**Hand-over: robot cleaner for a contract supplier**

I visited a supplier that builds floor-care products for a large appliance brand. They need a laser-guided robot vacuum and mop for flats and family houses, at 50,000 a year. It sells in the middle of the market. The brand reopens the price every year, so cost weighs heavily and bought items should be types that a second source can supply.

What it must do:
- Pass under furniture with 105 mm of clear height, and turn on the spot between chair legs 400 mm apart.
- Weigh no more than 3.2 kg dry.
- Vacuum hard floors and short carpet, with at least 1.8 kPa of suction, at 0.25 m/s or more.
- Leave no more than 20 mm unswept in a room corner.
- Hold at least 0.35 l of dust and 180 ml of water. It must not drip while it stands still.
- Map rooms with walls 5 m away.
- Cross 12 mm door sills when it is only vacuuming.
- Stop at stairs, and push furniture with no more than 5 N.
- Let the owner clear by hand, without tools, whatever hair winds round or dust clogs.

What it must fit:
- Their standard battery pack: 14.8 V, 2,600 mAh, 37 x 37 x 70 mm. It must last 150 minutes at the quietest setting, which allows a mean draw of 15 W.
- Their existing dock: 19 V, 1.5 A, with two sprung contacts under the robot, 70 mm apart and 50 mm behind its front edge. A full charge may take 5 hours.

It works indoors, among hair, grit and damp cloths, and has to pass the household safety standard IEC 60335-2-2. How it is made, and by whom, is open.

---

## What the brief fixes
A robot that turns between chair legs should be round, with its drive wheels on the diameter. I take a 340 mm body. The loaded robot weighs 2.8 + 0.21 + 0.1 = 3.1 kg, or 30 N, and I count on about 12 N per drive wheel. The pack holds 14.8 × 2.6 = 38.5 Wh, so 15 W gives 2.57 h.

## Who gets which slice of the circle
From the front: caster, battery, main brush just ahead of the axle, bin, fan, vents. The water lies flat under the rear.

- **Bin.** A rear drawer would put the fan between brush and bin, and dust would travel past its 62 mm housing in a low duct where hair lodges. A bin behind the brush, lifted out under a lid, has its inlet 10 mm from the brush tunnel.
- **Turret.** Centred over the axle, its 45 mm radius ring would cover the first 21 mm of the bin. It moves 69 mm forward, over the battery. The beam slot lies at 78 to 86 mm and the cap ends at 95 mm.
- **Water.** A tank beside the bin would cost dust volume. Under the rear, about 180 cm² × 11.6 mm gives about 0.2 l.

## Keeping the tyres on the floor
A wheel on a vertical slide needs guides beside a 66 mm tyre, under a deck at 71 mm. I make the gear case a swing arm instead, pivoted 57 mm ahead of the axle, with 26 mm of drop.

A long tension spring pulls on the arm's lever. Its rate is 79,000 × 0.8⁴ / (8 × 5.7³ × 60.25) = 0.36 N/mm. Stretched from 60 to 95.4 mm it pulls 13 N, which gives 13 × 32.6 / 57 = 7.4 N at the tyre. At full drop, 4.5 N remain.

The two springs together must not lift the body. With 27.5 N dry weight and the caster 127 mm ahead, this holds while the centre of mass lies less than 58 mm ahead of the axle. While an arm hangs off its upper stop, forward thrust adds 27/57 = 0.47 N of tyre load per newton; reversing takes it away.

## Five gearboxes, one set of teeth
Both wheels and both side brushes use the same 58.7:1 spur train in module 0.6. The main brush drive uses the same double gear at 7.4:1. One double gear thus runs at 450,000 a year.

| Axis | Needs | Has |
|---|---|---|
| Drive wheel | about 0.05 N m cruising; slips near 12 × 0.6 × 0.033 = 0.24 N m | 10.2 mN m at the 0.7 A limit × 58.7 × 0.7 = 0.42 N m |
| Main brush | 0.04 N m at 1,200 rpm, 5 W | 9,500 / 7.385 = 1,286 rpm free at 12 V, more on the pack's 14.8 V; cut off at 2 A |
| Side brush | 0.04 N m at 140 rpm | 8,400 / 58.7 = 143 rpm free at 12 V, more on the pack's 14.8 V; limited to 0.5 A |
| Laser head | 0.003 N m at 300 rpm | small motor, 11:55 belt |

At 0.42 N m the last mesh carries 420 / 16.8 = 25 N. On 3.9 mm of face with a form factor near 0.32 that is 33 MPa, bearable for acetal in a jam. The output spindle runs in a sintered bush: 12 N at the wheel puts 18 N on it, or 0.3 MPa.

## Picking up dirt at edges and sills
Two side brushes of 86 mm radius reach 56 mm past the body at the front corners. The main brush floats about 5 mm on its own pivots. A soft bellows joins its throat to a fixed frame, so the bin seals against something that doesn't move. A sealed ball bearing carries the driven end.

A 30° ramp under the nose, sloped runners on the caster fork and a skid on the brush guard lead over sills.

## Water that stays put
A wick alone drips whenever the robot stands. A water pump would bring water into the body. I use a small air pump that presses air into the closed tank; water leaves through two slit valves that open at 1 kPa. The full tank's head is only 0.11 kPa.

## A bumper that feels its flanks
The bumper floats in kite-shaped slots: 4 mm straight back, or back and to either side. Two switches look outward at 37° from the nose, so a knock on a flank trips that side's switch. Full travel presses a switch by 4 × cos 37° = 3.2 mm, just enough for one that trips late. One leaf spring pushes the bumper out and centres it.

## Pieces and processes
At 50,000 a year moulds pay for nearly everything. Walls are about 2 mm with 0.6° of draft.

| Pieces | Material | Process, and what it asks |
|---|---|---|
| Chassis | PC-ABS V0 | injection moulding |
| Bumper, lid and hinges, turret cap | PC-ABS | injection moulding; the cap's ring is bored wider than its hood, so the beam slot needs no slide |
| Top shell, front panel, bin, ducts, wheel housings, arm and side cases, brush housing and guard, hubs, small frames and caps | ABS | injection moulding; slides for vents and duct mouths |
| Arm covers, side covers, brush gear case | PA6 | injection moulding; the covers have one round dowel hole and slots for the rest, to take up shrinkage |
| Gears, caster fork and roller | acetal | injection moulding; gates off seats and teeth |
| Tank halves, windows, keys | PC | injection moulding; tank and windows are welded |
| Battery cover | ABS V0 | injection moulding |
| Tyres; brush blades and arms; bellows | TPU; TPE | moulded, all but the bellows over their inserts |
| Brush tube | ABS | sawn from extruded tube |
| Bin seal; tank plug | NBR; silicone | pressed |
| Gaskets, scraper, flap, wicks, pad | foam, EPDM, felt, cloth | die cut |
| Bumper spring; charging plates | 301 stainless; brass | stamped and bent |
| Wheel springs; caster stem | spring steel; C10C | coiled; cold headed |
| Boards | FR4 | etched and populated |

Bought, among others: can motors, blower, scanner, air pump, pack, switches, sensors, valves, bushes, bearing and screws.

## Leads
One main board lies flat at the front, with its plugs along the edges. Only leads that are wired alike share a kind of plug. Rear leads cross the wheel springs in combs on the housings, and the deck shuts them in. The scanner's and keys' leads have slack, so they are plugged in while the top shell is held above its seat. A 7 A fuse stands over 6.6 A with every motor jammed.

## Building and opening it
Cliff sensors, charging plates and caster go into the chassis first, then wheel modules, brush unit and side drives. Duct, fan, pump and main board follow, all from above. Bin and bumper come next, then the finished top with eight screws from below. Battery, side brushes, tank and pad go on last. The owner lifts out bin and filter, unclips the brush guard and pulls off the tank by hand.

## Check against the brief

| Target | Verdict |
|---|---|
| 105 mm furniture | met: 95 mm |
| 400 mm between legs | met: the side brushes' soft arms turn in a 371 mm circle; the bristles beyond them bend |
| 3.2 kg | met by an estimate of 2.8 kg, to be weighed |
| 1.8 kPa | blower rated 2 kPa; leakage to be tested |
| 0.25 m/s | met on hard floor: the motors reach 0.36 m/s at 12 V, and the controller holds the robot to 0.3 m/s; met by the sum on carpet that takes 0.2 N m per wheel: once the pack has sunk to 12 V, motors of 5,600 rpm would give only 0.24 m/s, so these run at 6,500 rpm with the same stall torque: 0.24 × 6,500 / 5,600 = 0.28 m/s, with 0.42 N m left at the 0.7 A limit, to be tested on carpet |
| 20 mm in corners | met on the drawing, with the body touching both walls: 16 mm; to be tested |
| 0.35 l dust, 180 ml water | met: about 0.42 l and 0.2 l |
| No dripping | missed by the sum when the room warms: the shut-in air gains 101 / 293 = 0.34 kPa per kelvin, so under 3 K opens the valves; the tank needs a vent that opens while the pump rests, to be tested |
| Walls at 5 m | met by the scanner's 6 m rating; three posts hide about 6° each |
| 12 mm sills | not shown: on a square edge the tyre needs a grip of tan(acos(21 / 33)) = 1.2, and I count on 0.6, so its 1.8 mm lugs must hook the edge or be made deeper; to be tested with the tank off |
| Stairs | to be tested: the front sensors see an edge 21 mm before the caster, so 0.3 m/s needs over 2.1 m/s² of braking; no sensor looks down behind the wheels, so the robot may only back over floor it has just crossed |
| 5 N push | missed so far, and to be tested: with its 6° of preload the spring gives about 0.85 N/mm × (3.1 + 4) mm = 6 N at full travel, so it must be thinner or less preloaded; and stopping from 0.3 m/s within 4 mm takes 11 m/s², more than the tyres can grip, so the controller slows the robot near furniture; what is lower than the scanner's beam it still meets at full speed, and that push is to be measured; a switch that trips late leaves none of the 4 mm, so both need a narrower trip range, and the safe speed has to be worked out |
| Clearing by hand | missed in part: each side brush has one screw, the drive wheels' screws face inward, the caster's clip is inside, and its roller's pin is pressed in; side brushes, caster and the roller in its fork must snap in and pull out by hand, their hold to be tested. The drive wheels come off only with the robot opened: may that be left to a workshop? |
| Pack, 150 minutes | pack fits; 154 minutes if 15 W holds, which isn't shown: at full suction all but the fan draws 4.1 − 1.7 = 2.4 A, or 36 W, so the quietest setting needs slower brushes and a power budget, then a test |
| Dock, 5 hours | contacts met: 16 mm plates, 70 mm apart, centred 51 mm behind the nose; 2.6 / 0.8 = 3.3 h plus the taper, to be tested |
| IEC 60335-2-2 | to be tested; of the mouldings only the battery cover and the chassis are specified V0; the chassis forms the battery's pocket, which plain PC-ABS would leave without that rating, so it is moulded in a V0 PC-ABS, at a higher price |
| Second sources | missed in part: motors, switches and bearings yes; scanner and blower have their own mounting patterns, and the ducts fit only this blower, so a second make of each must be chosen and the moulds built to change over to it |
| Cost | not costed: pieces, bought items and moulds must be priced at 50,000 a year before release |

Trade-offs I accept: at full suction the pack gives 4.1 A for only 38 minutes. The tank's front is blunt, so the robot can't cross sills while mopping. 
Not accepted but open is the life among hair, grit and damp: a labyrinth is the only seal at the wheel hubs, and a 0.7 mm gap at the side brushes. Both must be run in wet grit and hair, and get felt or lip seals if any reaches the bushes.

The model that follows has none of the changes that the table still asks for. Please order no moulds from it until the bumper's switches and spring, the tank's vent, the power budget, the tyres' lugs, the seals at wheels and side brushes, the snap-in brushes and caster, the question of the drive wheels, and the second scanner and blower are settled.

design.py (build123d, millimetres) builds the pieces and their assembly, and ends with product, the parts list, where each made piece names the folder of its shop programs. Its other words: bodies: what moves as one, the first standing still; joins: how the copies of a body hold; joints: a tree, each at 0 in the pose drawn; stops: copies that meet at the end of a range; couples: gears, screws, belts and cables; followers: pushed along until they touch; rolls: how it runs on the floor; springs: their two ends; cables: drawn only; order: each copy with the way it comes from, and how far; show: about six seconds of the product at work; along: threaded on before the wire is fixed; bends: pressed aside as the other moves; limbs: a latch, tab or flap that bends as part of its piece; yearly: how many are made in a year; spec: the ratings, loads, sizes and flows of such a product; drives: what moves each axis; tools: tool points with their payload. Part 1 of 5:

FILE: design.py
"""Round laser-guided robot vacuum and mop. +x is the rear, -y the robot's left side, the origin lies on the floor under the centre."""

import math
from functools import cache

from build123d import *


def polar(radius, angle, centre=(0, 0)):
    return (centre[0] + radius * math.cos(math.radians(angle)), centre[1] + radius * math.sin(math.radians(angle)))


def both(*points):
    """Each point and its twin on the robot's other side."""
    return [(x, side * y) for x, y in points for side in SIDES]


SIDES = LEFT, RIGHT = -1, 1

# Mouldings
WALL = 2
RIB = 1.6
DRAFT = 0.6
SLOPE = math.tan(math.radians(DRAFT))
PLAY = 0.3
CORNER_R, ROOT_R = WALL / 2, WALL / 4  # inside corners between walls, and the roots of ribs
SHUT_OFF = 3  # the least lean of faces on which a mould's halves shut
SHUT_SLOPE = math.tan(math.radians(SHUT_OFF))
NOTCH_FLARE = 1.2  # of a bearing's notch in a wall, where the halves shut

# Tapping screws: thread, pilot hole, clearance hole, boss
BIG, BIG_PILOT, BIG_CLEAR, BIG_BOSS = 2.9, 2.3, 3.3, 6.4
SMALL, SMALL_PILOT, SMALL_CLEAR, SMALL_BOSS = 2.2, 1.75, 2.6, 5
TINY, TINY_PILOT = 1.9, 1.5

# Body
BODY_R = 170
SKIRT_Z, RIM_Z, TOP_Z = 19, 78, 76
SKIN = 2.3
RIM_IN_R, RIM_EDGE = 163, 1.8
DECK_Z = 73
DECK_UNDER = DECK_Z - WALL
DECK_FRONT_R = 162.5
BUMPER_END_X, SHELL_END_X = 0.3, 6.2
BUMPER_TRAVEL, BUMPER_SWAY, END_CORNER = 4, (2.5, 2), 1.5
BUMPER_ROOM = [(0, 0), (BUMPER_SWAY[0], -BUMPER_SWAY[1]), (BUMPER_TRAVEL, 0), BUMPER_SWAY]  # the bumper floats in this kite: straight back, or back and to either side
VENTS, VENT_Z, VENT_PITCH, VENT_HALF, VENT_H = 5, 29, 7, 80, 2.4
VENT_RIBS_Y = (-48, -16, 16, 48)
SPEAKER_ANGLE, SPEAKER_Z, SPEAKER_RING_R, SPEAKER_HOLES, SPEAKER_HOLE = -56, 51, 7, 8, 2

# Front panel, lid and keys
PANEL_R, PANEL_T = 156, 2.2
PANEL_UNDER = TOP_Z - PANEL_T
SEAM_X, SEAM = -69, 1
NOTCH_AT, DISH_R, DISH_BALL = (PANEL_R + 6, 0), 21, 80
NOTCH_R, FINGER_WELL_R, FINGER_WELL_Z = 15, 22, 63  # the dish is open toward the rim, over a well in the deck
LID_MAGNET, LID_MAGNET_Z, MAGNET_GAP = (130, -40), 71.4, 0.5  # the pair holds the lid shut with 4.5 N
KEY_X, KEY_W, KEY_PILL, KEY_GAP, KEY_Y, KEY_TRAVEL, KEY_PLAY = -133, 15, 60, 0.8, 14, 0.3, 0.4
HINGE_X, HINGE_Y, HINGE_Z, LID_OPEN = SEAM_X - 10, 110, 71, 100
HINGE_W, HINGE_PIN, HINGE_PIN_L, HINGE_IN_R, HINGE_OUT_R, HINGE_FOOT = 16, 3, 3.5, 10.9, 15.2, 50
HINGE_SUNK, TAIL_W, TAIL_L, TAIL_TIP = 0.6, 10, 20.5, 1.5
PANEL_SCREWS = both((-112, 72), (-88, 128))
CUP_D, CUP_Z = 9.6, 66  # sunk screw seats in the deck

# Turret
TURRET = (SEAM_X, 0)
TURRET_R, TURRET_Z, TURRET_RING_R = 38, 95, 45
BEAM_SLOT = (78, 86)
TURRET_POSTS, TURRET_POST_W = (60, 180, 300), 4
TURRET_SCREWS = [polar(42, angle, TURRET) for angle in (135, 225, 330)]

# Bumper
WINDOW_W, WINDOW_Z, WINDOW_CORNER, WINDOW_LAP = 56, (32, 69), 5, 1.5
BAND_ANGLES, BAND_Z, BAND_H, BAND_DEPTH = (97, 154), 34, 4.5, 1.2
BUMPER_BOSS_R, BUMPER_BOSS_ANGLES, BUMPER_BOSS_Z = 158, (100, 123, 161), (21.3, 29)
BUMPER_BOSSES = both(*[polar(BUMPER_BOSS_R, angle) for angle in BUMPER_BOSS_ANGLES])
FINGER_ANGLE, FINGER_W, LEAF_RIB_ANGLE, WALL_SENSOR_ANGLE = 143, 3, 166, 105
FINGER_R = 162.3  # the edge of the ribs that press switches and spring, at their root
STRIP_Z, STRIP_R = (16.8, 18.8), (159, 169)
LEAF_X, LEAF_T, LEAF_Z, LEAF_HALF, LEAF_TOP, LEAF_TAB, LEAF_TAB_END = -155.5, 0.3, (37, 47), 44, 50, 16, -145
LEAF_BEND_R, LEAF_ROOT, LEAF_ANGLE, LEAF_PRELOAD = 1.8, 10, 4, 6
LEAF_SCREWS = both((-149, 4.5))

# Tank and pad
TANK_R, TANK_SHIFT, TANK_X, TANK_CORNER, TANK_Z = 171, 3, 52, 12, (3, 18.6)
GRIP_W, GRIP_DEPTH = 68, 12
GRIP_LIP = 3.5  # fingers hook behind it
PAD_BORDER, PAD_T = 2, 3
WATER_HALF = 86  # the walled room that holds 210 ml
RAIL_Y, RAIL_X, RAIL_FOOT, RAIL_BEAD_X, RAIL_BEAD = 112, (58, 102), 5, 69, 0.9
LATCH_X, LATCH_W, LATCH_RIB, LATCH_BEND = (61, 92), 3, 4, 1.9
FILLER, FILLER_D, FILLER_DISH, FILLER_SUNK = (120, 40), 14, 22, 1.8
PLUG_TAB, TAB_DISH, TETHER_L, TETHER_STUD = (17, 10), (18, 5), 24, 3.6  # the tab's reach and width, the dish's diameter and depth
AIR_PORT, PORT_GASKET, PORT_SUNK, SPIGOT_D, SPIGOT_TOP = (127, -81), (4, 10, 3), 1.6, 3.4, 27.5
WICKS, WICK_D, WICK_T, DRIP_HOLE, VALVE_T, VALVE_GRIP, CHECK_VALVE = both((66, 45)), 8, 1.5, 2, 1, 0.3, (5, 6)
TAPES, TAPE_SIZE, TAPE_T = both((85, 70), (135, 40), (74, 135)), (20, 14), 0.8
TANK_MAGNET, MAGNET_D, MAGNET_H = (107.5, -97), 6, 3

# Chassis
PLATE_Z = SKIRT_Z + WALL
FLOOR_Z = 10
FLOOR_TOP = FLOOR_Z + WALL
LEDGE_R, PLATE_R = 167.3, 167.2
BELLY_R, BELLY_END_X, BELLY_HALF, BELLY_STEP_X, BELLY_LEAN = 152, 32, 103, -75, 12
RAMP_R, RAMP_ANGLE = 150, 30  # the ramp under the nose rides up a sill
PILLARS = both(*[polar(156.5, angle) for angle in (39, 70, 128, 153)])
PILLAR_D, PILLAR_Z = 11, 60
BATTERY_X, BATTERY_HALF, BATTERY_ROOF = (-104, -65), 39, 50
PACK_SIZE = (37, 70, 37)  # four 18650 cells
BATTERY_SCREWS = both((-96, 44), (-80, 44))
BATTERY_COVER = (-107, -62, 49)
COUPLER_AT, COUPLER_SIZE = (-76.5, -35.5), (19, 4.6, 15)
LASER_PROPS = both((-68.5, 20))
BOARD_Z, BOARD_T = 54.5, 1.6
BOARD_SCREWS = both((-70, 53), (-133, 16))
BOARD_OUTLINE = [(-64, -64), (-64, -40), (-74, -40), (-74, 40), (-64, 40), (-64, 64), (-130, 64), (-151, 40), (-151, -40), (-130, -64)]
JST = {"XH": (2.5, 2.45, 5.75, 9.8, 3), "PH": (2, 1.95, 4.5, 8, 2), "ZH": (1.5, 1.5, 3.5, 6, 1)}  # pitch, end beyond the last pole, width, mated height, amps a pole
# Series, poles, x, y, turn. Only twins, which are wired alike, share a kind of plug, so no lead fits a socket that it would harm.
PLUGS = {"battery": ("XH", 7, -86, -49, 0), "fan": ("XH", 4, -122, 58.5, 0), "charge": ("XH", 3, -97.5, 58.5, 0), "brush": ("XH", 2, -97, -58.5, 0),
         "left wheel": ("PH", 6, -84, -59, 0), "right wheel": ("PH", 6, -84, 59, 0), "laser": ("PH", 5, -83, 49, 0),
         "left side": ("PH", 4, -107.5, -59, 0), "right side": ("PH", 4, -109, 59, 0), "pump": ("PH", 2, -117.5, -59, 0),
         "keys": ("ZH", 6, -147, -26, 90), "bumper": ("ZH", 5, -147, 26, 90), "left cliff": ("ZH", 4, -132, -50, 0), "right cliff": ("ZH", 4, -132, 50, 0),
         "tank": ("ZH", 3, -123, -50, 0), "bin": ("ZH", 3, -123, 50, 0), "speaker": ("ZH", 2, -125, -59, 0)}
KEY_BOARD_SIZE, KEY_BOARD_Z, KEY_SWITCH_H = (20, 62), 63.4, 5
KEY_BOARD_SCREWS = both((KEY_X, 26.5))
CONTACTS, CONTACT_W, CONTACT_T, CONTACT_TAB, CONTACT_TAB_H = both((-119, 35)), 16, 0.4, 5, 7
SENSOR_SIZE, SENSOR_NOSE = (8, 18, 9), (5, 15, 1.6)
CLIFF_SENSORS = [(139, -129, 17), (151, -168, PLATE_Z), (151, 168, PLATE_Z), (139, 129, 17)]  # radius, angle, seat; the front pair sees an edge 21 before the caster meets it
SPEAKER_D, SPEAKER_H, SPEAKER_R = 28, 5, 164.1
SWITCH_PINS, SWITCH_T, SWITCH_PIVOT, SWITCH_SWING = 6.5, 5.8, (-5.2, 4.4), 15.5
SWITCH_FREE, SWITCH_PRESSED, SWITCH_REACH = 8.5, 5.3, 4.5  # from the holes to the lever, which trips at 6.8 +-1.5; where on the lever it is pressed
HALL_SENSORS, HALL_TURNS, HALL_REACH = [(100, -97), (96, 84)], (0, 180), 7.5  # each chip lies over or beside its magnet
HALL_Z = 27

# Caster
CASTER_X, CASTER_TRAIL, CASTER_D, CASTER_W = -133, 6, 22, 14
WELL_R, WELL_ROOF, CASTER_NECK_Z = 19.5, 32, (31.2, 41)
STEM_D, STEM_Z, CASTER_PIN = 4, (24, 43.5), 3
FORK_R, FORK_Z, FORK_GAP = 16.5, 23, 15

# Gears: one module, and one cluster in all five gearboxes
MODULE, PRESSURE_ANGLE, BACKLASH, SHIFT = 0.6, 20, 0.12, 0.3
PINION_TEETH, WHEEL_TEETH, OUTPUT_TEETH, IDLER_TEETH = 13, 48, 56, 26
STAGE = MODULE * (PINION_TEETH + WHEEL_TEETH) / 2
LAST_STAGE = MODULE * (PINION_TEETH + OUTPUT_TEETH) / 2
GEAR_FACE, CLUSTER_L, OUTPUT_FACE, PINION_L = 3, 7.4, 4, 4
LAYERS = (2.5, 6, 9.5)  # height of each wheel above the motor's face
GEAR_PIN, GEAR_PIN_L, GEAR_BORE, PIN_GRIP, PIN_BOSS, PIN_FLOOR, DOWEL = 2, 16, 2.1, 0.02, 5, 1, 2  # all pins and teeth are greased
DOWEL_ROOM, SLOT_TRAVEL = 0.1, 0.4  # a cover has one round dowel hole; its other seats are slots that point at it, and take up the shrinkage
CASE_DEPTH = 14
WHEEL_ROOM_R, OUTPUT_ROOM_R = 17.8, 20.2
SPINDLE_D, COLLAR_D, COLLAR_L, JOURNAL_L, SQUARE, SQUARE_L, SPINDLE_BORE = 7.8, 10, 7.4, 9.1, 5.4, 6, 4.4
BUSH_BORE, BUSH_OD, BUSH_L, BUSH_BOSS = 8, 12, 8, 16
CRUSH_RIBS, CRUSH_D, CRUSH = 4, 1.2, 0.08
MOTOR_SCREW_R, MOTOR_SCREW, MOTOR_SEAT, MOTOR_BOSS, MOTOR_SHAFT = 8.5, 2.5, 2.3, 6.4, 2

# Drive wheels
TYRE_D, TYRE_W, HUB_D, TREAD_LUGS, TREAD_DEPTH, TRACK = 66, 16, 56, 24, 1.8, 230
ARM_Y, ARM_TILT, ARM_DROP = 124, 6, 26
ARM_GEARS = [(0, 0), (STAGE, 0), (2 * STAGE, 0), (2 * STAGE + LAST_STAGE, 0)]
ARM_L = ARM_GEARS[-1][0]
PIVOT_X, PIVOT_Z = polar(ARM_L, 180 + ARM_TILT, (0, TYRE_D / 2))
ARM_SCREWS = [(-11.3, 0), polar(21.5, 40, ARM_GEARS[-1]), polar(21.5, -40, ARM_GEARS[-1])]
ARM_DOWELS = [(ARM_L + 21.2, 0), polar(11.6, 135), polar(11.6, -135)]
CUP_R, CUP_L, TRUNNION_R, TRUNNION_L, ARM_PIN_D = 15, 18, 14, 25, 7
WHEEL_MOTOR, WHEEL_MOTOR_SCREW = (24.4, 30.8), 3  # motor 370
LEVER_L, LEVER_W, LEVER_T, PEG_D, PEG_END = 33.5, 9, 3.5, 4, 0.5
HOUSING_X, HOUSING_Y, HOUSING_ROOF, ARCH_Y = (-75, 37), (103.5, 144.5), 56, 127
HOUSING_SCREWS = [(-80, 100.5), (22, 149), (42, 112)]
COMB_X, COMB_Y, COMB_Z = -27, (127.5, 139.5), 66
SPRING_D, SPRING_WIRE, SPRING_COILS, SPRING_FREE, SPRING_Y, ANCHOR_X = 6.5, 0.8, 60.25, 60, 133.5, 24  # the quarter coil crosses the hooks
ANCHOR_T, NOTCH_X, NOTCH_W = 2.6, ANCHOR_X + 4.5, 1.4
NIB_REACH, NIB_W, NIB_T, NIB_WINDOW_W = 3, 1.4, 1.4, 3.6  # a nib keeps the spring's front hook from walking along its peg

# Side brushes
SIDE_AXIS, SIDE_TOP = (-105, 92), 42.5
SIDE_SECOND = polar(LAST_STAGE, -98, SIDE_AXIS)
SIDE_FIRST = polar(STAGE, -17, SIDE_SECOND)
SIDE_MOTOR_AT = polar(STAGE, 76, SIDE_FIRST)
SIDE_MOTOR = (32, 19.5)
SIDE_COVER_SCREWS = [polar(21.7, 60, SIDE_AXIS), polar(19.3, -135, SIDE_SECOND), polar(19.3, -60, SIDE_FIRST)]
SIDE_DOWELS = [polar(11.2, 80, SIDE_MOTOR_AT), polar(18.6, 180, SIDE_SECOND)]
SIDE_FEET = [polar(24, 100, SIDE_AXIS), polar(22.5, -95, SIDE_SECOND), polar(22.5, -8, SIDE_FIRST)]
SIDE_BRUSH_R, SIDE_ARM_R, SIDE_HUB_R, SIDE_ARMS, SIDE_POSE, TUFT_T = 86, 46, 10, 3, 104, 1.4

# Main brush
ROLLER_X, ROLLER_Z, ROLLER_R, ROLLER_HALF = -9, 20, 20, 78
ROLLER_TUBE, ROLLER_TUBE_WALL, ROLLER_SLEEVE, ROLLER_ROWS, ROLLER_TWIST = 16, 2, 21, 2, 25
ROW_HALF, ROW_BACKING = 75, (6, 1.1)
CHAMBER_R, CHAMBER_Y, CHAMBER_FOOT, IDLE_CAP = 21.5, (-83, 89), 7, (12, 80, 89.5)
FLOAT_X, FLOAT_Z, FLOAT_DROP, FLOAT_RANGE, FLOAT_PIN, FIN_Y, FIN_T = -54, 31, 0.9, 6.5, 5, 83, 2.6
FLOAT_SCREWS = both((-63, 77))
BRUSH_LEAN, BRUSH_CASE_DEPTH = 45, 10.4
IDLER_SHIFT, IDLER_L, IDLER_WEB = -0.15, 5.5, (2.8, 5.8, 0.5)
BRUSH_STAGES = [MODULE * (teeth / 2 + shifts) for teeth, shifts in ((PINION_TEETH + IDLER_TEETH, SHIFT + IDLER_SHIFT), (IDLER_TEETH + WHEEL_TEETH, IDLER_SHIFT - SHIFT), (PINION_TEETH + IDLER_TEETH, 0))]
BRUSH_GEARS = [(sum(BRUSH_STAGES[:k]), 0) for k in range(4)]
BRUSH_MOTOR_AT = polar(BRUSH_GEARS[-1][0], 180 - BRUSH_LEAN, (ROLLER_X, ROLLER_Z))
BRUSH_SCREWS, FLANGE_SCREWS = [*both((26, 18.7)), (-11.4, -11.4)], both((32, 22.3))
BRUSH_DOWELS = [polar(12.2, 45, BRUSH_GEARS[-1]), polar(11.3, 135)]
BRUSH_MOTOR, BRUSH_SHAFT, BRUSH_SHAFT_L, BRUSH_BOSS, BRUSH_SCREW_R = (27.7, 37.8), 2.3, 12, 10, 8  # motor 385
BEARING, BEARING_BOSS, ROLLER_SQUARE, ROLLER_PIN = (12, 18, 4), 21.4, 6.5, 3  # ball bearing 6701
THROAT_HALF, THROAT_Z, THROAT_END, INLET_RISE = 32, (26, 39), 16.5, 4.5  # the inlet stands at the middle of the throat's travel
FRAME_X, FRAME_HALF, FRAME_Z, FRAME_FOOT, FRAME_SCREWS, INLET_GASKET_T = (20.2, 22.4), 43.5, (17, 58), 1.8, both((26.8, 40.5)), 3
BRUSH_OPENING = (-48, 24, -98.3, 97)
GUARD_Z, GUARD_X, MOUTH_HALF, WIRE_Y, WIRE_Z, WIRE_D = 5, (-36, 19), 16, 27, 4, 1.5
SKID_X, TAB_X, TAB_WINDOW = -47, 27, 24
CATCH_Y, CATCH_W, CATCH_Z, CATCH_OUT, CATCH_RAMPS = 55, 10, 19, 1, (0, 0.6)

# Bin, duct, fan and pump
BIN_X, BIN_HALF, BIN_BODY_HALF, BIN_TOP, BIN_WALL, BIN_CORNER = (24, 82), 99, 96.5, 70.5, 1.8, 6
BIN_KEY = 12  # one corner is cut off, so that the bin goes in one way round only
OUTLET_Y, OUTLET_Z = (-68, 0), (29, 59)
FLAP_T, FLAP_LAP, FLAP_ROOT, FLAP_OPEN = 0.8, 2.5, 6, 60
SEAL_GAP, SEAL_T, SEAL_H = 1.3, 1.6, 3
FILTER_SIZE, FILTER_FRAME, FILTER_GAP = (12, 80, 44), 6, 2.6
BIN_MAGNET, BIN_MAGNET_Z = (76.3, 84), 27.7
BIN_STOP_X, WELL_WALL = 40, 2.2
DUCT_X, DUCT_Z, DUCT_TOP, DUCT_ROOF, GASKET_T, PLENUM_GASKET_T = (84.55, 103), PLATE_Z + 1.4, 67, 36, 4, 2
FAN_AT, FAN_Z, FAN_R, FAN_H, FAN_EYE, FAN_TURN = (118, 42), 38.8, 31, 17, 26, 20
FAN_EARS, FAN_EAR_R, FAN_OUTLET = (62, 135, 298), 38, (14, FAN_R + 1.4, -30)  # the outlet spans x at that y
FAN_SCREWS = [polar(FAN_EAR_R, angle, FAN_AT) for angle in FAN_EARS]
DUCT_SCREW = (108, -62)
EXHAUST_X, EXHAUST_Y, EXHAUST_TOP, EXHAUST_SCREWS, FOAM_X = 143, (-37, 9), 60.4, [(137, -20), (152, -42)], (153, 161)
PUMP_AT, PUMP_SIZE, NOZZLE_L, PUMP_PAD = (AIR_PORT[0], -50, 34), (16, 38, 12), 5, 3
CLAMP_Z = PUMP_AT[2] + PUMP_SIZE[2] / 2 + 0.7 * PUMP_PAD
PUMP_SCREWS = [(PUMP_AT[0] + side * 12, -46) for side in SIDES]

# Laser scanner
LASER_Z, LASER_BASE_R, HEAD_R, HEAD_Z = 62, 36, 32, (70.3, 91.5)
LASER_SCREWS = [polar(45, angle, TURRET) for angle in (0, 90, 180, 270)]
LASER_MOTOR_ANGLE, LASER_CENTRES, LASER_MOTOR = 52, 50, (24.4, 12.3)
BELT_D, BELT_Z, HEAD_PULLEY, MOTOR_PULLEY = 1.5, 68, 55, 11


# ---------------------------------------------------------------- outlines and moulded features

def rect(x0, x1, y0, y1, corner=0):
    with BuildSketch() as outline:
        with Locations(((x0 + x1) / 2, (y0 + y1) / 2)):
            Rectangle(abs(x1 - x0), abs(y1 - y0))
        if corner:
            fillet(outline.vertices(), corner)
    return outline.sketch


def disc(at, d):
    with BuildSketch() as outline:
        with Locations(at):
            Circle(d / 2)
    return outline.sketch


def polygon(points, corner=0):
    anticlockwise = sum(a[0] * b[1] - a[1] * b[0] for a, b in zip(points, points[1:] + points[:1])) > 0
    with BuildSketch() as outline:
        with BuildLine():
            Polyline(*(points if anticlockwise else points[::-1]), close=True)
        make_face()
        if corner:
            fillet(outline.vertices(), corner)
    return outline.sketch


def belt_line(circles, inset=0):
    """The outline that a taut band makes round circles (centre, radius), listed anticlockwise."""
    circles = [(centre, r - inset) for centre, r in circles]
    ways = [math.degrees(math.atan2(b[1] - a[1], b[0] - a[0]) - math.acos((ra - rb) / math.dist(a, b))) for (a, ra), (b, rb) in zip(circles, circles[1:] + circles[:1])]
    with BuildSketch() as outline:
        with BuildLine():
            for k, (centre, r) in enumerate(circles):
                after, r_after = circles[(k + 1) % len(circles)]
                CenterArc(centre, r, ways[k - 1], (ways[k] - ways[k - 1]) % 360)
                Line(polar(r, ways[k], centre), polar(r_after, ways[k], after))
        make_face()
    return outline.sketch


def slot(a, b, width):
    return belt_line([(a, width / 2), (b, width / 2)])


def drafted(outline, z0, z1, draft=DRAFT, plane=Plane.XY):
    """A solid that has the outline at z0 and narrows toward z1."""
    face = outline.face()
    face = face if face.normal_at().Z > 0 else Face(face.wrapped.Complemented())
    solid = Solid.extrude_taper(face, (0, 0, abs(z1 - z0)), draft) if draft else Solid.extrude(face, (0, 0, abs(z1 - z0)))
    return (solid if z1 > z0 else solid.mirror(Plane.XY)).moved(plane.location * Pos(0, 0, z0))


def listed(outlines):
    return outlines if isinstance(outlines, list) else [outlines]


def pad(outlines, z0, z1, draft=DRAFT, plane=Plane.XY):
    """Ribs, walls and plates that grow from z0 to z1."""
    add([drafted(outline, z0, z1, draft, plane) for outline in listed(outlines)])


def pocket(outlines, z0, z1, draft=DRAFT, plane=Plane.XY):
    """Pockets and windows with their mouth at z0."""
    add([drafted(outline, z0, z1, draft, plane) for outline in listed(outlines)], mode=Mode.SUBTRACT)


def bosses(points, d, z0, z1, draft=DRAFT, plane=Plane.XY):
    pad([disc(at, d) for at in points], z0, z1, draft, plane)


def holes(points, d, z0, z1, draft=0, plane=Plane.XY):
    pocket([disc(at, d) for at in points], z0, z1, draft, plane)


def level(edges, z):
    """The edges that lie at height z."""
    return [edge for edge in edges if all(abs((edge @ t).Z - z) < 0.001 for t in (0, 0.4, 1))]


def rounded(solid, z, radius=CORNER_R):
    """The solid with its edges at height z rounded."""
    return solid.fillet(radius, level(solid.edges(), z))


def rib(outline, z0, z1, radius=RIB / 2):
    """A rib with a rounded root, on a foot that lies sunk in the face at z0."""
    with BuildPart() as wall:
        pad(offset(outline, radius + 0.05, mode=Mode.PRIVATE), z0, z0 + math.copysign(0.2, z0 - z1), 0)
        pad(outline, z0, z1)
        round_roots(wall, z0, radius)
    return wall.part


def round_roots(piece, z, radius=CORNER_R):
    """Rounds the corners in which the last feature meets the face at height z."""
    fillet(level(piece.edges(Select.LAST), z), radius)


def round_corners(piece, *middles, radius=CORNER_R):
    """Rounds the edges whose middles lie nearest to these points."""
    edges = piece.edges()
    fillet([min(edges, key=lambda edge: (edge.center() - Vector(at)).length) for at in middles], radius)


def round_feet(piece, points, z, radius=ROOT_R):
    """Rounds the widest circle about each point at height z: the root of a boss, or the floor of a pod."""
    circles = level(piece.edges().filter_by(GeomType.CIRCLE).sort_by(SortBy.RADIUS, reverse=True), z)
    fillet([next(edge for edge in circles if edge.is_closed and (edge.arc_center - Vector(*at, z)).length < 0.01) for at in points], radius)


def turned(profile, at=(0, 0)):
    """A solid of revolution about an upright axis; the profile's points are (radius, z)."""
    with BuildPart() as body:
        with BuildSketch(Plane.XZ):
            add(polygon(profile) if isinstance(profile, list) else profile)
        revolve(axis=Axis.Z)
    return body.part.moved(Pos(*at))


def lead_in(points, d, z, way, size=0.4):
    """Chamfers the mouths of holes that start at z and run up (way 1) or down (-1)."""
    add([turned([(0, z), (d / 2 + size, z), (d / 2 - 0.1, z + way * (size + 0.1)), (0, z + way * (size + 0.1))], at) for at in points], mode=Mode.SUBTRACT)


def screw_bosses(points, root, top, small=False, depth=None):
    """Bosses with the pilot holes of tapping screws, which enter at top."""
    d, pilot = (SMALL_BOSS, SMALL_PILOT) if small else (BIG_BOSS, BIG_PILOT)
    way = 1 if root > top else -1
    bosses(points, d, root, top)
    holes(points, pilot + 0.05, top, top + way * depth if depth else root, DRAFT)
    lead_in(points, pilot, top, way, 0.3)


def swept_clear(radius):
    """What stays inside a circle of the bumper wherever that floats."""
    with BuildSketch() as outline:
        Circle(radius)
        for at in BUMPER_ROOM[1:]:
            add(disc(at, 2 * radius), mode=Mode.INTERSECT)
    return outline.sketch


def facing(angle, at=(0, 0)):
    """An upright plane whose normal points outward at that angle; its y is the height."""
    return Plane((*at, 0), x_dir=(*polar(1, angle + 90), 0), z_dir=(*polar(1, angle), 0))


def turn(outline, angle, side=RIGHT):
    return outline.rotate(Axis.Z, side * angle)


def skin_r(z, inset=0):
    """Radius of the side wall, which leans in by its draft."""
    return BODY_R - inset - (z - SKIRT_Z) * SLOPE


def drum(inset, z0=0, z1=RIM_Z + 5):
    """All that lies more than inset inside the side wall's face."""
    return turned([(0, z0), (skin_r(z0, inset), z0), (skin_r(z1, inset), z1), (0, z1)])


def rim_r(z):
    """Radius of the rim's inner face."""
    return RIM_IN_R - (RIM_Z - z) * SLOPE


def side_wall():
    """The side wall with its hollow rim, all round."""
    hollow = RIM_Z - WALL
    with BuildSketch() as section:
        add(polygon([(skin_r(SKIRT_Z), SKIRT_Z), (skin_r(RIM_Z), RIM_Z), (RIM_IN_R, RIM_Z), (rim_r(DECK_UNDER), DECK_UNDER), (RIM_IN_R + RIB, DECK_UNDER),
                     (RIM_IN_R + RIB + 0.1, hollow), (skin_r(hollow, SKIN), hollow), (skin_r(SKIRT_Z, SKIN), SKIRT_Z)]))
        fillet(section.vertices().group_by(Axis.Y)[-1].sort_by(Axis.X)[-1], RIM_EDGE)
        fillet(section.vertices().group_by(Axis.Y)[-1].sort_by(Axis.X)[0], RIM_EDGE / 2)
        fillet([corner for corner in section.vertices() if abs(corner.Y - hollow) < 0.001], ROOT_R)
    return turned(section.sketch.rotate(Axis.Z, 0))


def ridge_y(x, z):
    """The parting line on a wall's end at x: it leans from the outer face at the foot to the inner face under the rim."""
    return math.sqrt(skin_r(DECK_UNDER, SKIN - 0.05) ** 2 - x * x) + (DECK_UNDER - z) * SHUT_SLOPE


def end_corner(x, way):
    """The chamfer at the foot of a side wall's two ends, which lie at x and look that way."""
    apex, half = x + way * PLAY, END_CORNER + 1
    return along_y(polygon([(apex - half, SKIRT_Z - 1), (apex + half, SKIRT_Z - 1), (apex, SKIRT_Z + END_CORNER)]), -2 * BODY_R, 2 * BODY_R)


def wall_ends(x, way):
    """Ends the side wall at x, looking that way, and shuts the rim's hollow there. The ends slope back from their parting line, which gives them draft"""
    flank, far, high = 2 * WALL, way * 2 * BODY_R, DECK_UNDER - SKIRT_Z
    back, foot, top = x - way * flank * SLOPE / SHUT_SLOPE, ridge_y(x, SKIRT_Z), ridge_y(x, DECK_UNDER)
    pad([rect(x + way, x - way * SKIN, side * (RIM_IN_R + 0.8), side * (BODY_R - SKIN + 0.5)) for side in SIDES], RIM_Z - WALL + 0.5, DECK_UNDER)
    for side in SIDES:
        plan = [(far, foot + flank), (back, foot + flank), (x, foot), (back, foot - flank), (back, -flank), (far, -flank)]
        extrude(Pos(0, 0, SKIRT_Z) * polygon([(a, side * b) for a, b in plan]), math.hypot(high, foot - top), (0, side * (top - foot), high), mode=Mode.SUBTRACT)
    plan = [(far, top + flank), (back, top + flank), (x, top)]
    extrude(Pos(0, 0, DECK_UNDER) * polygon(plan + [(a, -b) for a, b in reversed(plan)]), RIM_Z + 1 - DECK_UNDER, (-way * SLOPE, 0, 1), mode=Mode.SUBTRACT)
    add(end_corner(x, way), mode=Mode.SUBTRACT)


# ---------------------------------------------------------------- top shell, panel, lid, turret

def finger_well(inset=0):
    """The hollow in the deck under the lid's notch."""
    with BuildSketch() as outline:
        add(disc((PANEL_R, 0), 2 * (FINGER_WELL_R - inset)))
        Circle(rim_r(DECK_Z) - 0.4 - inset, mode=Mode.INTERSECT)
    return rounded(drafted(outline.sketch, DECK_Z if inset >= 0 else DECK_UNDER, FINGER_WELL_Z + inset), FINGER_WELL_Z + inset)


def vent_slots():
    slots = [slot((-VENT_HALF, VENT_Z + k * VENT_PITCH), (VENT_HALF, VENT_Z + k * VENT_PITCH), VENT_H) for k in range(VENTS)]
    return [drafted(outline, 140, BODY_R + 4, 0, facing(0)).cut(drum(SKIN)) for outline in slots]


def speaker_holes():
    centres = [(0, SPEAKER_Z)] + [polar(SPEAKER_RING_R, k * 360 / SPEAKER_HOLES, (0, SPEAKER_Z)) for k in range(SPEAKER_HOLES)]
    mouths = [facing(SPEAKER_ANGLE).from_local_coords((*at, skin_r(SPEAKER_Z))) for at in centres]  # the pins draw square to the side
    return [drafted(disc((p.X, p.Z), SPEAKER_HOLE), -p.Y - 5, BODY_R + 4, 0, facing(-90)) for p in mouths]


def hinge_windows():
    spans = [(-5.5, HINGE_FOOT + 2, HINGE_W / 2 + PLAY), (-TAIL_L - TAIL_TIP - 1, 0, TAIL_W / 2 + PLAY)]
    return [rect(HINGE_X + x0, HINGE_X + x1, y - half, y + half) for x0, x1, half in spans for _, y in both((0, HINGE_Y))]


def float_turned(x, z, angle=FLOAT_RANGE):
    """Where a point of the brush unit lies when the unit is lifted."""
    return polar(math.hypot(x - FLOAT_X, z - FLOAT_Z), math.degrees(math.atan2(z - FLOAT_Z, x - FLOAT_X)) + angle, (FLOAT_X, FLOAT_Z))


@cache
def make_top_shell():
    cups = PANEL_SCREWS + TURRET_SCREWS
    stop_x, stop_z = float_turned(ROLLER_X, ROLLER_Z)
    with BuildPart() as shell:
        add(side_wall())
        for y in VENT_RIBS_Y:  # ribs behind the vent bars
            x = math.sqrt(skin_r(DECK_UNDER, SKIN) ** 2 - y * y)
            pad(rect(x - 3.2, x + 1.2, y - 1.1, y + 1.1), RIM_Z - WALL + 0.5, PLATE_Z + 2)
        pad(disc((0, 0), 2 * RIM_IN_R + 2), DECK_UNDER, DECK_Z, 0)
        wall_ends(SHELL_END_X, -1)
        pad(swept_clear(DECK_FRONT_R) & rect(-BODY_R, SHELL_END_X + 1.3, -BODY_R, BODY_R), DECK_UNDER, DECK_Z, 0)
        add(vent_slots() + speaker_holes(), mode=Mode.SUBTRACT)
        # Openings for the laser head, the bin and the keys' stems
        holes([TURRET], 2 * HEAD_R + 3, DECK_Z, DECK_UNDER)
        pocket(keyed(BIN_X[0] - 0.25, BIN_X[1] + 0.6, BIN_HALF + 0.6, -0.6), DECK_Z, DECK_UNDER, 0)
        pocket(rect(KEY_X - KEY_W / 2 - 2.5, KEY_X + KEY_W / 2 + 2.5, -KEY_PILL / 2 + 8.5, KEY_PILL / 2 - 8.5, 2), DECK_Z, DECK_UNDER, 0)
        add(finger_well(-WALL))
        add(finger_well(), mode=Mode.SUBTRACT)
        # The seat of the magnet that holds the lid
        seat = LID_MAGNET_Z - MAGNET_GAP
        bosses([LID_MAGNET], MAGNET_D + 7, DECK_UNDER, seat - RIB)
        bosses([LID_MAGNET], MAGNET_D + 3.4, seat - RIB, seat - MAGNET_H - RIB)
        holes([LID_MAGNET], MAGNET_D + 4, DECK_Z, seat, DRAFT)
        holes([LID_MAGNET], MAGNET_D + 0.2, seat, seat - MAGNET_H)
        # Front wall of the bin's well, arched over the inlet frame, two keepers before that, and the brush unit's upper stop
        well_x = BIN_X[0] - 0.15
        pad(rect(well_x - 2.2, well_x, -BIN_HALF + 5, BIN_HALF - 5), DECK_UNDER, BIN_TOP - 10)
        pad([rect(well_x - 2.2, well_x, side * (THROAT_HALF + 12), side * (BIN_HALF - 5)) for side in SIDES], DECK_UNDER, PLATE_Z + 6)
        round_corners(shell, (well_x - 2.2, 0, DECK_UNDER))
        pad([rect(FRAME_X[0] - 4, FRAME_X[0] + 0.4, y - 1, y + 1) for _, y in FRAME_SCREWS], DECK_UNDER, FRAME_Z[1] - 4)
        add(along_y(polygon([(FRAME_X[0] + 0.5, FRAME_Z[1] - 2), (FRAME_X[0] - 1, FRAME_Z[1] - 4.5), (FRAME_X[0] + 0.5, FRAME_Z[1] - 4.5)]), -FRAME_HALF, FRAME_HALF), mode=Mode.SUBTRACT)
        pad([rect(stop_x - 6, stop_x + 6, side * 60 - 1, side * 60 + 1) for side in SIDES], DECK_UNDER, stop_z + CHAMBER_R + WALL)
        # Bearings of the lid's hinges
        reach = HINGE_W / 2 + HINGE_PIN_L + PLAY
        pad([rect(HINGE_X - 3.5, HINGE_X + 3.5, y - reach - RIB, y + reach + RIB) for _, y in both((0, HINGE_Y))], DECK_UNDER, HINGE_Z - 3.4)
        for _, y in both((0, HINGE_Y)):
            pocket(slot((-HINGE_X, HINGE_Z), (-HINGE_X, DECK_Z + 2), HINGE_PIN + PLAY), y - reach, y + reach, 0, facing(90))
        pocket(hinge_windows(), DECK_Z, HINGE_Z - 4, 0)
        # Sunk seats for the screws of the panel and the turret cap, bosses for the others
        bosses(cups, CUP_D, DECK_UNDER, CUP_Z)
        holes(cups, SMALL_BOSS + 0.6, DECK_Z, CUP_Z + WALL, DRAFT)
        holes(cups, SMALL_CLEAR, CUP_Z, CUP_Z + WALL)
        screw_bosses(PILLARS, DECK_UNDER, PILLAR_Z)
        screw_bosses(LASER_SCREWS, DECK_UNDER, LASER_Z + WALL, small=True)
        screw_bosses(KEY_BOARD_SCREWS, DECK_UNDER, KEY_BOARD_Z + BOARD_T, small=True)
    return shell.part


def top_plate():
    """The round plate that the seam parts into panel and lid."""
    with BuildPart() as plate:
        add(turned([(0, PANEL_UNDER), (PANEL_R - WALL, PANEL_UNDER), (PANEL_R - WALL + 0.1, DECK_Z), (PANEL_R, DECK_Z), (PANEL_R - 0.04, TOP_Z), (0, TOP_Z)]))
        fillet(plate.edges().group_by(Axis.Z)[-1], 0.8)
        holes([TURRET], 2 * TURRET_RING_R + SEAM, TOP_Z, DECK_Z)
    return plate.part


def pill(grow=0):
    return slot((KEY_X, (KEY_W - KEY_PILL) / 2), (KEY_X, (KEY_PILL - KEY_W) / 2), KEY_W + 2 * grow)


@cache
def make_front_panel():
    edge = SEAM_X - SEAM / 2
    with BuildPart() as panel:
        add(top_plate())
        pocket(polygon([(edge, DECK_Z - 1), (BODY_R, DECK_Z - 1), (BODY_R, TOP_Z + 1), (edge - 1.4, TOP_Z + 1), (edge, TOP_Z - 0.4)]), -BODY_R, BODY_R, 0, Plane.XZ)
        pocket(pill(PLAY), TOP_Z, PANEL_UNDER, 0)
        screw_bosses(PANEL_SCREWS, PANEL_UNDER, CUP_Z + WALL, small=True, depth=6.5)
        # Keepers over the hinge pins
        keepers = [y + side * (HINGE_W + HINGE_PIN_L + PLAY) / 2 for _, y in both((0, HINGE_Y)) for side in SIDES]
        pad([rect(HINGE_X - 1.2, HINGE_X + 1.2, y - 1.2, y + 1.2) for y in keepers], PANEL_UNDER, HINGE_Z + HINGE_PIN / 2 + 0.15)
    return panel.part


@cache
def make_lid():
    with BuildPart() as lid:
        add(top_plate())
        pocket(rect(-BODY_R, SEAM_X + SEAM / 2, -BODY_R, BODY_R), TOP_Z, DECK_Z, 0)
        pocket(rect(SEAM_X, SEAM_X + 12, -BODY_R, BODY_R), DECK_Z, PANEL_UNDER, 0)
        # The dish leads a fingertip into the notch, where it hooks under the lid's edge
        with Locations((*NOTCH_AT, TOP_Z + math.sqrt(DISH_BALL ** 2 - DISH_R ** 2))):
            Sphere(DISH_BALL, mode=Mode.SUBTRACT)
        holes([NOTCH_AT], 2 * NOTCH_R, TOP_Z, DECK_Z)
        bosses([LID_MAGNET], MAGNET_D + 3, PANEL_UNDER, LID_MAGNET_Z)
        holes([LID_MAGNET], MAGNET_D + 0.2, LID_MAGNET_Z, LID_MAGNET_Z + MAGNET_H)
        # Seats of the hinge arms
        pocket([rect(HINGE_X + HINGE_IN_R + 0.5, HINGE_X + HINGE_FOOT + 0.1, y - HINGE_W / 2 - 0.1, y + HINGE_W / 2 + 0.1) for _, y in both((0, HINGE_Y))], PANEL_UNDER, PANEL_UNDER + HINGE_SUNK, 0)
    return lid.part


@cache
def make_lid_hinge():
    """A gooseneck about its pin; its tail meets the wheel housing when the lid stands open, past centre."""
    under, thick, far = PANEL_UNDER - HINGE_Z, HINGE_OUT_R - HINGE_IN_R, 2 * HINGE_OUT_R
    wall = HOUSING_X[0] + SLOPE * (HINGE_Z - TAIL_L - PLATE_Z) - HINGE_X
    with BuildSketch() as neck:
        Circle(HINGE_OUT_R)
        Circle(HINGE_IN_R, mode=Mode.SUBTRACT)
        add(polygon([(0, 0), polar(far, -LID_OPEN), (far, -far), (far, under), (0, under)]), mode=Mode.INTERSECT)
    spoke = turn(rect(0, HINGE_OUT_R - PLAY, -thick / 2, thick / 2), -LID_OPEN)
    foot = polygon([(HINGE_IN_R + 0.6, -2), (HINGE_FOOT, 0.9), (HINGE_FOOT, under + HINGE_SUNK), (HINGE_IN_R + 0.6, under + HINGE_SUNK)])
    tail = turn(belt_line([((0, 0), under - PLAY - 0.1), ((wall - TAIL_TIP, -TAIL_L), TAIL_TIP)]), -LID_OPEN)
    with BuildPart() as hinge:
        for side in SIDES:
            pad([neck.sketch, spoke, foot, disc((0, 0), 2 * (under - PLAY))], 0, side * HINGE_W / 2)
            pad(tail, 0, side * TAIL_W / 2)
            bosses([(0, 0)], HINGE_PIN, side * HINGE_W / 2, side * (HINGE_W / 2 + HINGE_PIN_L))
    return hinge.part


def cap_r(z):
    return TURRET_R - (z - BEAM_SLOT[1]) * 2 * SLOPE


def cap_parting():
    """The room under the hood, out to the cone on which the posts' faces lie."""
    low, high = BEAM_SLOT
    return [(0, 0), (TURRET_R + 1.7, 0), (TURRET_R + 1.7, low - 0.5), (TURRET_R + 1.2, low), (TURRET_R, high), (TURRET_R - 1, high + 0.5), (0, high + 0.5)]


@cache
def make_turret_cap():
    """The ring's bore is wider than the hood, so the beam's slot needs no slide."""
    low, high = BEAM_SLOT
    with BuildPart() as cap:
        add(turned([(0, TURRET_Z), (cap_r(TURRET_Z), TURRET_Z), (TURRET_R, high), (TURRET_R - WALL, high), (cap_r(TURRET_Z) - WALL, TURRET_Z - WALL), (0, TURRET_Z - WALL)]))
        fillet(cap.edges().group_by(Axis.Z)[-1], 1.2)
        fillet(level(cap.edges(), TURRET_Z - WALL), CORNER_R)
        add(turned([(TURRET_R + 1.3, DECK_Z), (TURRET_RING_R, DECK_Z), (TURRET_RING_R - 0.04, TOP_Z), (TURRET_RING_R - 1.5, TOP_Z), (TURRET_R + 3.2, TOP_Z - 0.8),
                    (TURRET_R + 2.4, low), (TURRET_R + 1.2, low)]))
        for angle in TURRET_POSTS:
            post = drafted(turn(rect(TURRET_R - WALL + 0.1, TURRET_R + 2, -TURRET_POST_W / 2, TURRET_POST_W / 2), angle), high + 0.5, DECK_Z)
            add(post & turned(cap_parting()))
            pad(turn(rect(HEAD_R + 1.7, TURRET_R - WALL + 0.6, 0.4 - TURRET_POST_W / 2, TURRET_POST_W / 2 - 0.4), angle), TURRET_Z - WALL, DECK_Z + 1)  # rib behind the post
        screw_bosses([(x - TURRET[0], y) for x, y in TURRET_SCREWS], DECK_Z, CUP_Z + WALL, small=True, depth=6)
    return cap.part


def key_flange():
    return rect(-KEY_W / 2 - 1.5, KEY_W / 2 + 1.5, KEY_GAP / 2, KEY_PILL / 2 - 9, 1)


@cache
def make_key():
    """The right half of the pill, about the pill's centre. It rests on its switch, with play between its flange and the panel."""
    half = rect(-KEY_W, KEY_W, KEY_GAP / 2, KEY_PILL)
    with BuildPart() as key:
        with BuildSketch(mode=Mode.PRIVATE) as face:
            add(pill().moved(Pos(-KEY_X, 0)))
            add(half, mode=Mode.INTERSECT)
        pad(face.sketch, PANEL_UNDER, TOP_Z - 0.2, 2)
        fillet(key.edges().group_by(Axis.Z)[-1], 0.4)
        pad(face.sketch & key_flange(), PANEL_UNDER, PANEL_UNDER - KEY_PLAY, 0)
        pad(key_flange(), PANEL_UNDER - KEY_PLAY, PANEL_UNDER - KEY_PLAY - 1, 0)
        bosses([(0, KEY_Y)], 3, PANEL_UNDER - KEY_PLAY - 1, KEY_BOARD_Z + BOARD_T + KEY_SWITCH_H)
    return key.part


# ---------------------------------------------------------------- bumper

def rim_plug():
    """The room inside the rim; under the rim it narrows down to the screw bosses."""
    z0, z1, lip = BUMPER_BOSS_Z[1], RIM_Z + 1, rim_r(DECK_UNDER) + 0.02
    return turned([(0, z0), (lip - (DECK_UNDER - z0) * SHUT_SLOPE, z0), (lip, DECK_UNDER), (rim_r(z1) + 0.02, z1), (0, z1)])


def finger_r(z):
    """Radius of the edge of the ribs that press the switches and the spring."""
    return FINGER_R + (RIM_Z - WALL + 0.5 - z) * SLOPE


def window_outline(grow=0):
    return rect(-WINDOW_W / 2 - grow, WINDOW_W / 2 + grow, WINDOW_Z[0] - grow, WINDOW_Z[1] + grow, WINDOW_CORNER + grow)


def window_seat():
    """The nose opening, with a rebate that takes the pane flush."""
    return [drafted(window_outline(), BODY_R - 10, BODY_R + 4, 0, facing(180)).cut(drum(BAND_DEPTH)), drafted(window_outline(-WINDOW_LAP), BODY_R - 8, BODY_R + 4, 0, facing(180))]


def band_seat(side):
    """The groove of a side window; on the right it opens for the wall sensor."""
    plane = facing(side * 90)
    start, end, eye = [-side * polar(BODY_R, angle)[0] for angle in (*BAND_ANGLES, WALL_SENSOR_ANGLE)]
    seat = [drafted(rect(start, end, BAND_Z - BAND_H / 2, BAND_Z + BAND_H / 2, 1.5), 50, BODY_R + 4, 0, plane).cut(drum(BAND_DEPTH))]
    return seat + [drafted(rect(eye - 7, eye + 5, BAND_Z - 1.3, BAND_Z + 1.3), 150, BODY_R + 4, 0, plane).cut(drum(SKIN + 0.5))] * (side == RIGHT)


@cache
def make_bumper():
    low, high = BUMPER_BOSS_Z
    with BuildPart() as bumper:
        add(side_wall())
        wall_ends(BUMPER_END_X, 1)
        # Ribs that carry the screw bosses, take the leaf spring and press the switches
        pad([turn(rect(BUMPER_BOSS_R + 1, BODY_R - 1.6, -1.2, 1.2), angle, side) for angle in BUMPER_BOSS_ANGLES for side in SIDES], RIM_Z - WALL + 0.5, low)
        pad([turn(rect(FINGER_R, BODY_R - 1.6, -FINGER_W / 2, FINGER_W / 2), angle, side) for angle in (LEAF_RIB_ANGLE, FINGER_ANGLE) for side in SIDES], RIM_Z - WALL + 0.5, high + 1)
        add(rim_plug(), mode=Mode.SUBTRACT)
        screw_bosses(BUMPER_BOSSES, high, low, small=True, depth=6.5)
        for cutter in window_seat() + band_seat(LEFT) + band_seat(RIGHT):
            add(cutter, mode=Mode.SUBTRACT)
    return bumper.part


def pane(outline):
    """A window that lies flush in the side wall; it looks along +x."""
    with BuildPart() as window:
        pad(outline, 130, BODY_R + 1, 0, facing(0))
        add(drum(0), mode=Mode.INTERSECT)
        add(drum(BAND_DEPTH), mode=Mode.SUBTRACT)
    return window.part


@cache
def make_nose_window():
    return pane(window_outline(-0.15))


@cache
def make_side_window():
    half = BODY_R * math.sin(math.radians((BAND_ANGLES[1] - BAND_ANGLES[0]) / 2 - 0.5))
    return pane(rect(-half, half, BAND_Z - BAND_H / 2 + 0.1, BAND_Z + BAND_H / 2 - 0.1, 1.5))


@cache
def make_bumper_strip():
    with BuildPart() as strip:
        with BuildSketch(Plane.XY.offset(STRIP_Z[0])):
            Circle(STRIP_R[1])
            Circle(STRIP_R[0], mode=Mode.SUBTRACT)
            with Locations(*BUMPER_BOSSES):
                Circle(3.6)
            with Locations(*PILLARS):  # room for the shell's screws
                Circle(3.8, mode=Mode.SUBTRACT)
            add(rect(BUMPER_END_X - PLAY - END_CORNER, BODY_R, -BODY_R, BODY_R), mode=Mode.SUBTRACT)
        extrude(amount=STRIP_Z[1] - STRIP_Z[0])
        bosses(BUMPER_BOSSES, SMALL_BOSS, STRIP_Z[1], BUMPER_BOSS_Z[0], 1)  # pegs that run in the chassis' slots
        holes(BUMPER_BOSSES, SMALL_CLEAR, STRIP_Z[0], BUMPER_BOSS_Z[0], DRAFT)
    return strip.part


# ---------------------------------------------------------------- tank and pad

def tank_outline(inset=0, grip=False):
    with BuildSketch() as outline:
        add(disc((TANK_SHIFT, 0), 2 * (TANK_R - inset)))
        add(rect(TANK_X + inset, 2 * BODY_R, -BODY_R, BODY_R), mode=Mode.INTERSECT)
        fillet(outline.vertices().group_by(Axis.X)[0], TANK_CORNER - inset)
        if grip:
            add(rect(TANK_SHIFT + TANK_R - GRIP_DEPTH - inset, 2 * BODY_R, -GRIP_W / 2 - inset, GRIP_W / 2 + inset, 3 + inset), mode=Mode.SUBTRACT)
    return outline.sketch


def tape_outline(at, grow=0):
    return rect(at[0] - TAPE_SIZE[0] / 2 - grow, at[0] + TAPE_SIZE[0] / 2 + grow, at[1] - TAPE_SIZE[1] / 2 - grow, at[1] + TAPE_SIZE[1] / 2 + grow, 2)


def rail_notches():
    """The rails' way in through the tray's front wall."""
    return [rect(TANK_X - 2, TANK_X + 4, side * (RAIL_Y - 3), side * (RAIL_Y + RAIL_FOOT + 2)) for side in SIDES]

@cache
def make_tank_tray():
    floor, top = TANK_Z[0] + WALL, TANK_Z[1] - WALL
    with BuildPart() as tray:
        pad(tank_outline(grip=True), top, TANK_Z[0], 1)
        pocket(tank_outline(WALL, grip=True), top, floor, 1)
        reach = TANK_SHIFT + math.sqrt((TANK_R - 0.6) ** 2 - (WATER_HALF + RIB) ** 2)
        pad([rect(TANK_X + 1, reach, side * WATER_HALF, side * (WATER_HALF + RIB)) for side in SIDES], floor, top)
        pad([rect(x, x + RIB, -24, 24) for x in (85, 120)], floor, top)  # baffles that carry the top
        fillet(level(tray.edges(), floor), CORNER_R)
        pocket(rail_notches(), top, top - 3, 0)
        seat = TANK_Z[0] + WICK_T + VALVE_T  # over each wick a slit valve, which holds the water until the pump presses
        bosses(WICKS, WICK_D + 3, floor, seat + 1)
        holes(WICKS, WICK_D, TANK_Z[0], seat - VALVE_T, 0)
        holes(WICKS, WICK_D - VALVE_GRIP, seat - VALVE_T, seat, 0)
        holes(WICKS, DRIP_HOLE, seat + 1, seat)
        pocket([tape_outline(at, 0.2) for at in TAPES], TANK_Z[0], TANK_Z[0] + TAPE_T, 0)
    return tray.part


@cache
def make_tank_top():
    under, top = TANK_Z[1] - WALL, TANK_Z[1]
    inner = RAIL_Y - 1 - PLAY - RAIL_BEAD
    with BuildPart() as cover:
        pad(tank_outline(), under, top, 0)
        chamfer(cover.edges().group_by(Axis.Z)[-1], 0.6)
        pocket(polygon([(TANK_X - 1, top - 1.5), (TANK_X + 4, top), (TANK_X - 1, top)]), -AIR_PORT[1] - 8, -AIR_PORT[1] + 8, 0, Plane.XZ)  # leads under the air port's gasket
        pad([rect(TANK_X + 8, 135, side * (WATER_HALF - PLAY - 1.2), side * (WATER_HALF - 0.1)) for side in SIDES], under, under - 1.5, 0)  # tongues that locate the weld
        for side in SIDES:  # slit for the rail, with a sprung finger beside it
            pocket(polygon([(x, side * y) for x, y in [(TANK_X - 1, inner - 2), (TANK_X + 5, inner), (RAIL_X[1] + 0.1, inner), (RAIL_X[1] + 0.1, RAIL_Y + 1 + PLAY), (TANK_X + 5, RAIL_Y + 1 + PLAY), (TANK_X - 1, RAIL_Y + 3)]]), top, under, 0)
            pocket([rect(LATCH_X[0] - 1.5, LATCH_X[1], side * (inner - LATCH_W - 2), side * (inner - LATCH_W)), rect(LATCH_X[0] - 1.5, LATCH_X[0], side * (inner - LATCH_W - 1), side * (inner + 1))], top, under, 0)
            pad(rect(LATCH_X[0] + 0.1, LATCH_X[1] + 6, side * (inner - LATCH_W + 0.1), side * (inner - 0.1)), under, under - LATCH_RIB)
            barb = [(-6.4, -0.1), (-0.05, -0.1), (-1.4, 1), (-2.4, 1)]  # a detent: its ramp of 39 degrees lets go at a pull of 15 N on the tank
            pad(polygon([(RAIL_BEAD_X + x, side * (inner + y)) for x, y in barb]), under, top, 0)
        with BuildSketch(mode=Mode.PRIVATE) as lip:
            add(tank_outline(1))
            add(tank_outline(1 + RIB), mode=Mode.SUBTRACT)
            add(rect(BODY_R - GRIP_DEPTH, 2 * BODY_R, 1 - GRIP_W / 2, GRIP_W / 2 - 1), mode=Mode.INTERSECT)
        pad(lip.sketch, under, under - GRIP_LIP)
        # The plug lies sunk, with a finger dish under its tab and a blind hole for its tether
        x, y = FILLER
        dish, stud, seat = (x + PLUG_TAB[0] + 2, y), (x - TETHER_L, y), top - FILLER_SUNK
        pad([disc(FILLER, FILLER_DISH + 4), slot(stud, FILLER, 12)], under, under - FILLER_SUNK)
        bosses([dish], TAB_DISH[0] + 2 * RIB, under, top - TAB_DISH[1] - RIB)
        bosses([stud], TETHER_STUD + 2 * RIB, under, seat - 4 - RIB)
        pocket([disc(FILLER, FILLER_DISH), slot(stud, FILLER, 8)], top, seat, 0)
        holes([dish], TAB_DISH[0], top, top - TAB_DISH[1], DRAFT)
        holes([stud], TETHER_STUD, seat, seat - 4, DRAFT)
        holes([FILLER], FILLER_D, top, under - FILLER_SUNK, DRAFT)
        bosses([AIR_PORT], CHECK_VALVE[0] + 2.6, under, under - 2)
        holes([AIR_PORT], CHECK_VALVE[0] - VALVE_GRIP, under - 2, under)
        holes([AIR_PORT], 2, top, under)
        bosses([TANK_MAGNET], MAGNET_D + 3, under, under - MAGNET_H)
        holes([TANK_MAGNET], MAGNET_D + 0.2, under - MAGNET_H, under)
    return cover.part


@cache
def make_tank_plug():
    seat = TANK_Z[1] - FILLER_SUNK
    neck, bead = FILLER_D / 2 + 0.3, FILLER_D / 2 + 0.75
    with BuildPart() as plug:
        add(turned([(0, seat + 1.5), (FILLER_DISH / 2 - 2, seat + 1.5), (FILLER_DISH / 2 - 2, seat), (neck, seat), (neck, seat - WALL), (bead, seat - WALL - 0.5), (neck - 0.8, seat - 5),
                    (neck - 1.8, seat - 5), (neck - 2, seat), (0, seat)]))
        reach, wide = PLUG_TAB
        pad([rect(0, reach, -wide / 2, wide / 2, 3), slot((-TETHER_L, 0), (0, 0), 3), disc((-TETHER_L, 0), 6.5)], seat, seat + 1.5, 0)  # tab and tether
        bosses([(-TETHER_L, 0)], TETHER_STUD + 0.5, seat, seat - 3.5, 2)
    return plug.part


@cache
def make_mop_pad():
    with BuildPart() as cloth:
        with BuildSketch():
            add(tank_outline(-PAD_BORDER))
        extrude(amount=PAD_T)
    return cloth.part


@cache
def make_wick():
    with BuildPart() as wick:
        with BuildSketch():
            Circle(WICK_D / 2 + 0.3)
        extrude(amount=WICK_T)
    return wick.part


# ---------------------------------------------------------------- chassis, all

def belly_outline(inset=0):
    """The sunk front of the chassis, notched for the wheels and the caster."""
    with BuildSketch() as outline:
        Circle(BELLY_R - inset)
        add(rect(BELLY_END_X - inset, BODY_R, -BODY_R, BODY_R), mode=Mode.SUBTRACT)
        add([rect(BELLY_STEP_X - inset, BODY_R, side * (BELLY_HALF - inset), side * BODY_R) for side in SIDES], mode=Mode.SUBTRACT)
        add(slot((CASTER_X, 0), (-2 * BODY_R, 0), 2 * (WELL_R + 0.5 + inset)), mode=Mode.SUBTRACT)
        fillet([v for v in outline.vertices() if abs(v.X - CASTER_X) > 0.1 and abs(v.Y) > 1 and (abs(v.X - BELLY_STEP_X) > 3 or abs(v.Y) > BELLY_HALF + 5)], 6 - inset)
    return outline.sketch


def along_y(outline, y0, y1):
    """A prism across the robot; the outline's points are (x, z)."""
    return drafted(outline, -y0, -y1, 0, Plane.XZ)


def saddle(at, d, way, flare=0.5):
    """Outline of a bearing that is open upward (way 1) or downward (-1); its flanks part by flare in 20."""
    return belt_line([(at, d / 2), ((at[0], at[1] + way * 20), d / 2 + flare)])


def trunnion_notches():
    return [along_y(disc((PIVOT_X, PIVOT_Z), 2 * TRUNNION_R + 0.5), side * (BELLY_HALF - 5), side * (HOUSING_Y[0] + WALL + 1)) for side in SIDES]


def rail_windows():
    return [rect(RAIL_X[0], RAIL_X[1], side * (RAIL_Y + 1), side * (RAIL_Y + RAIL_FOOT + 2)) for side in SIDES]


def ramp_r(z, inset=0):
    """Radius of the ramp under the nose, or of a face that lies inset above it."""
    angle = math.radians(RAMP_ANGLE)
    return RAMP_R - (SKIRT_Z - z) / math.tan(angle) - inset / math.sin(angle)


def belly_room(inset, top):
    """What lies more than inset inside the belly."""
    floor, lean = FLOOR_Z + inset, math.tan(math.radians(BELLY_LEAN))
    cone = turned([(0, FLOOR_Z), (ramp_r(FLOOR_Z, inset), FLOOR_Z), (ramp_r(top + 1, inset), top + 1), (0, top + 1)])
    return rounded(drafted(belly_outline(inset - (top - SKIRT_Z) * lean), top, floor, BELLY_LEAN), floor) & cone
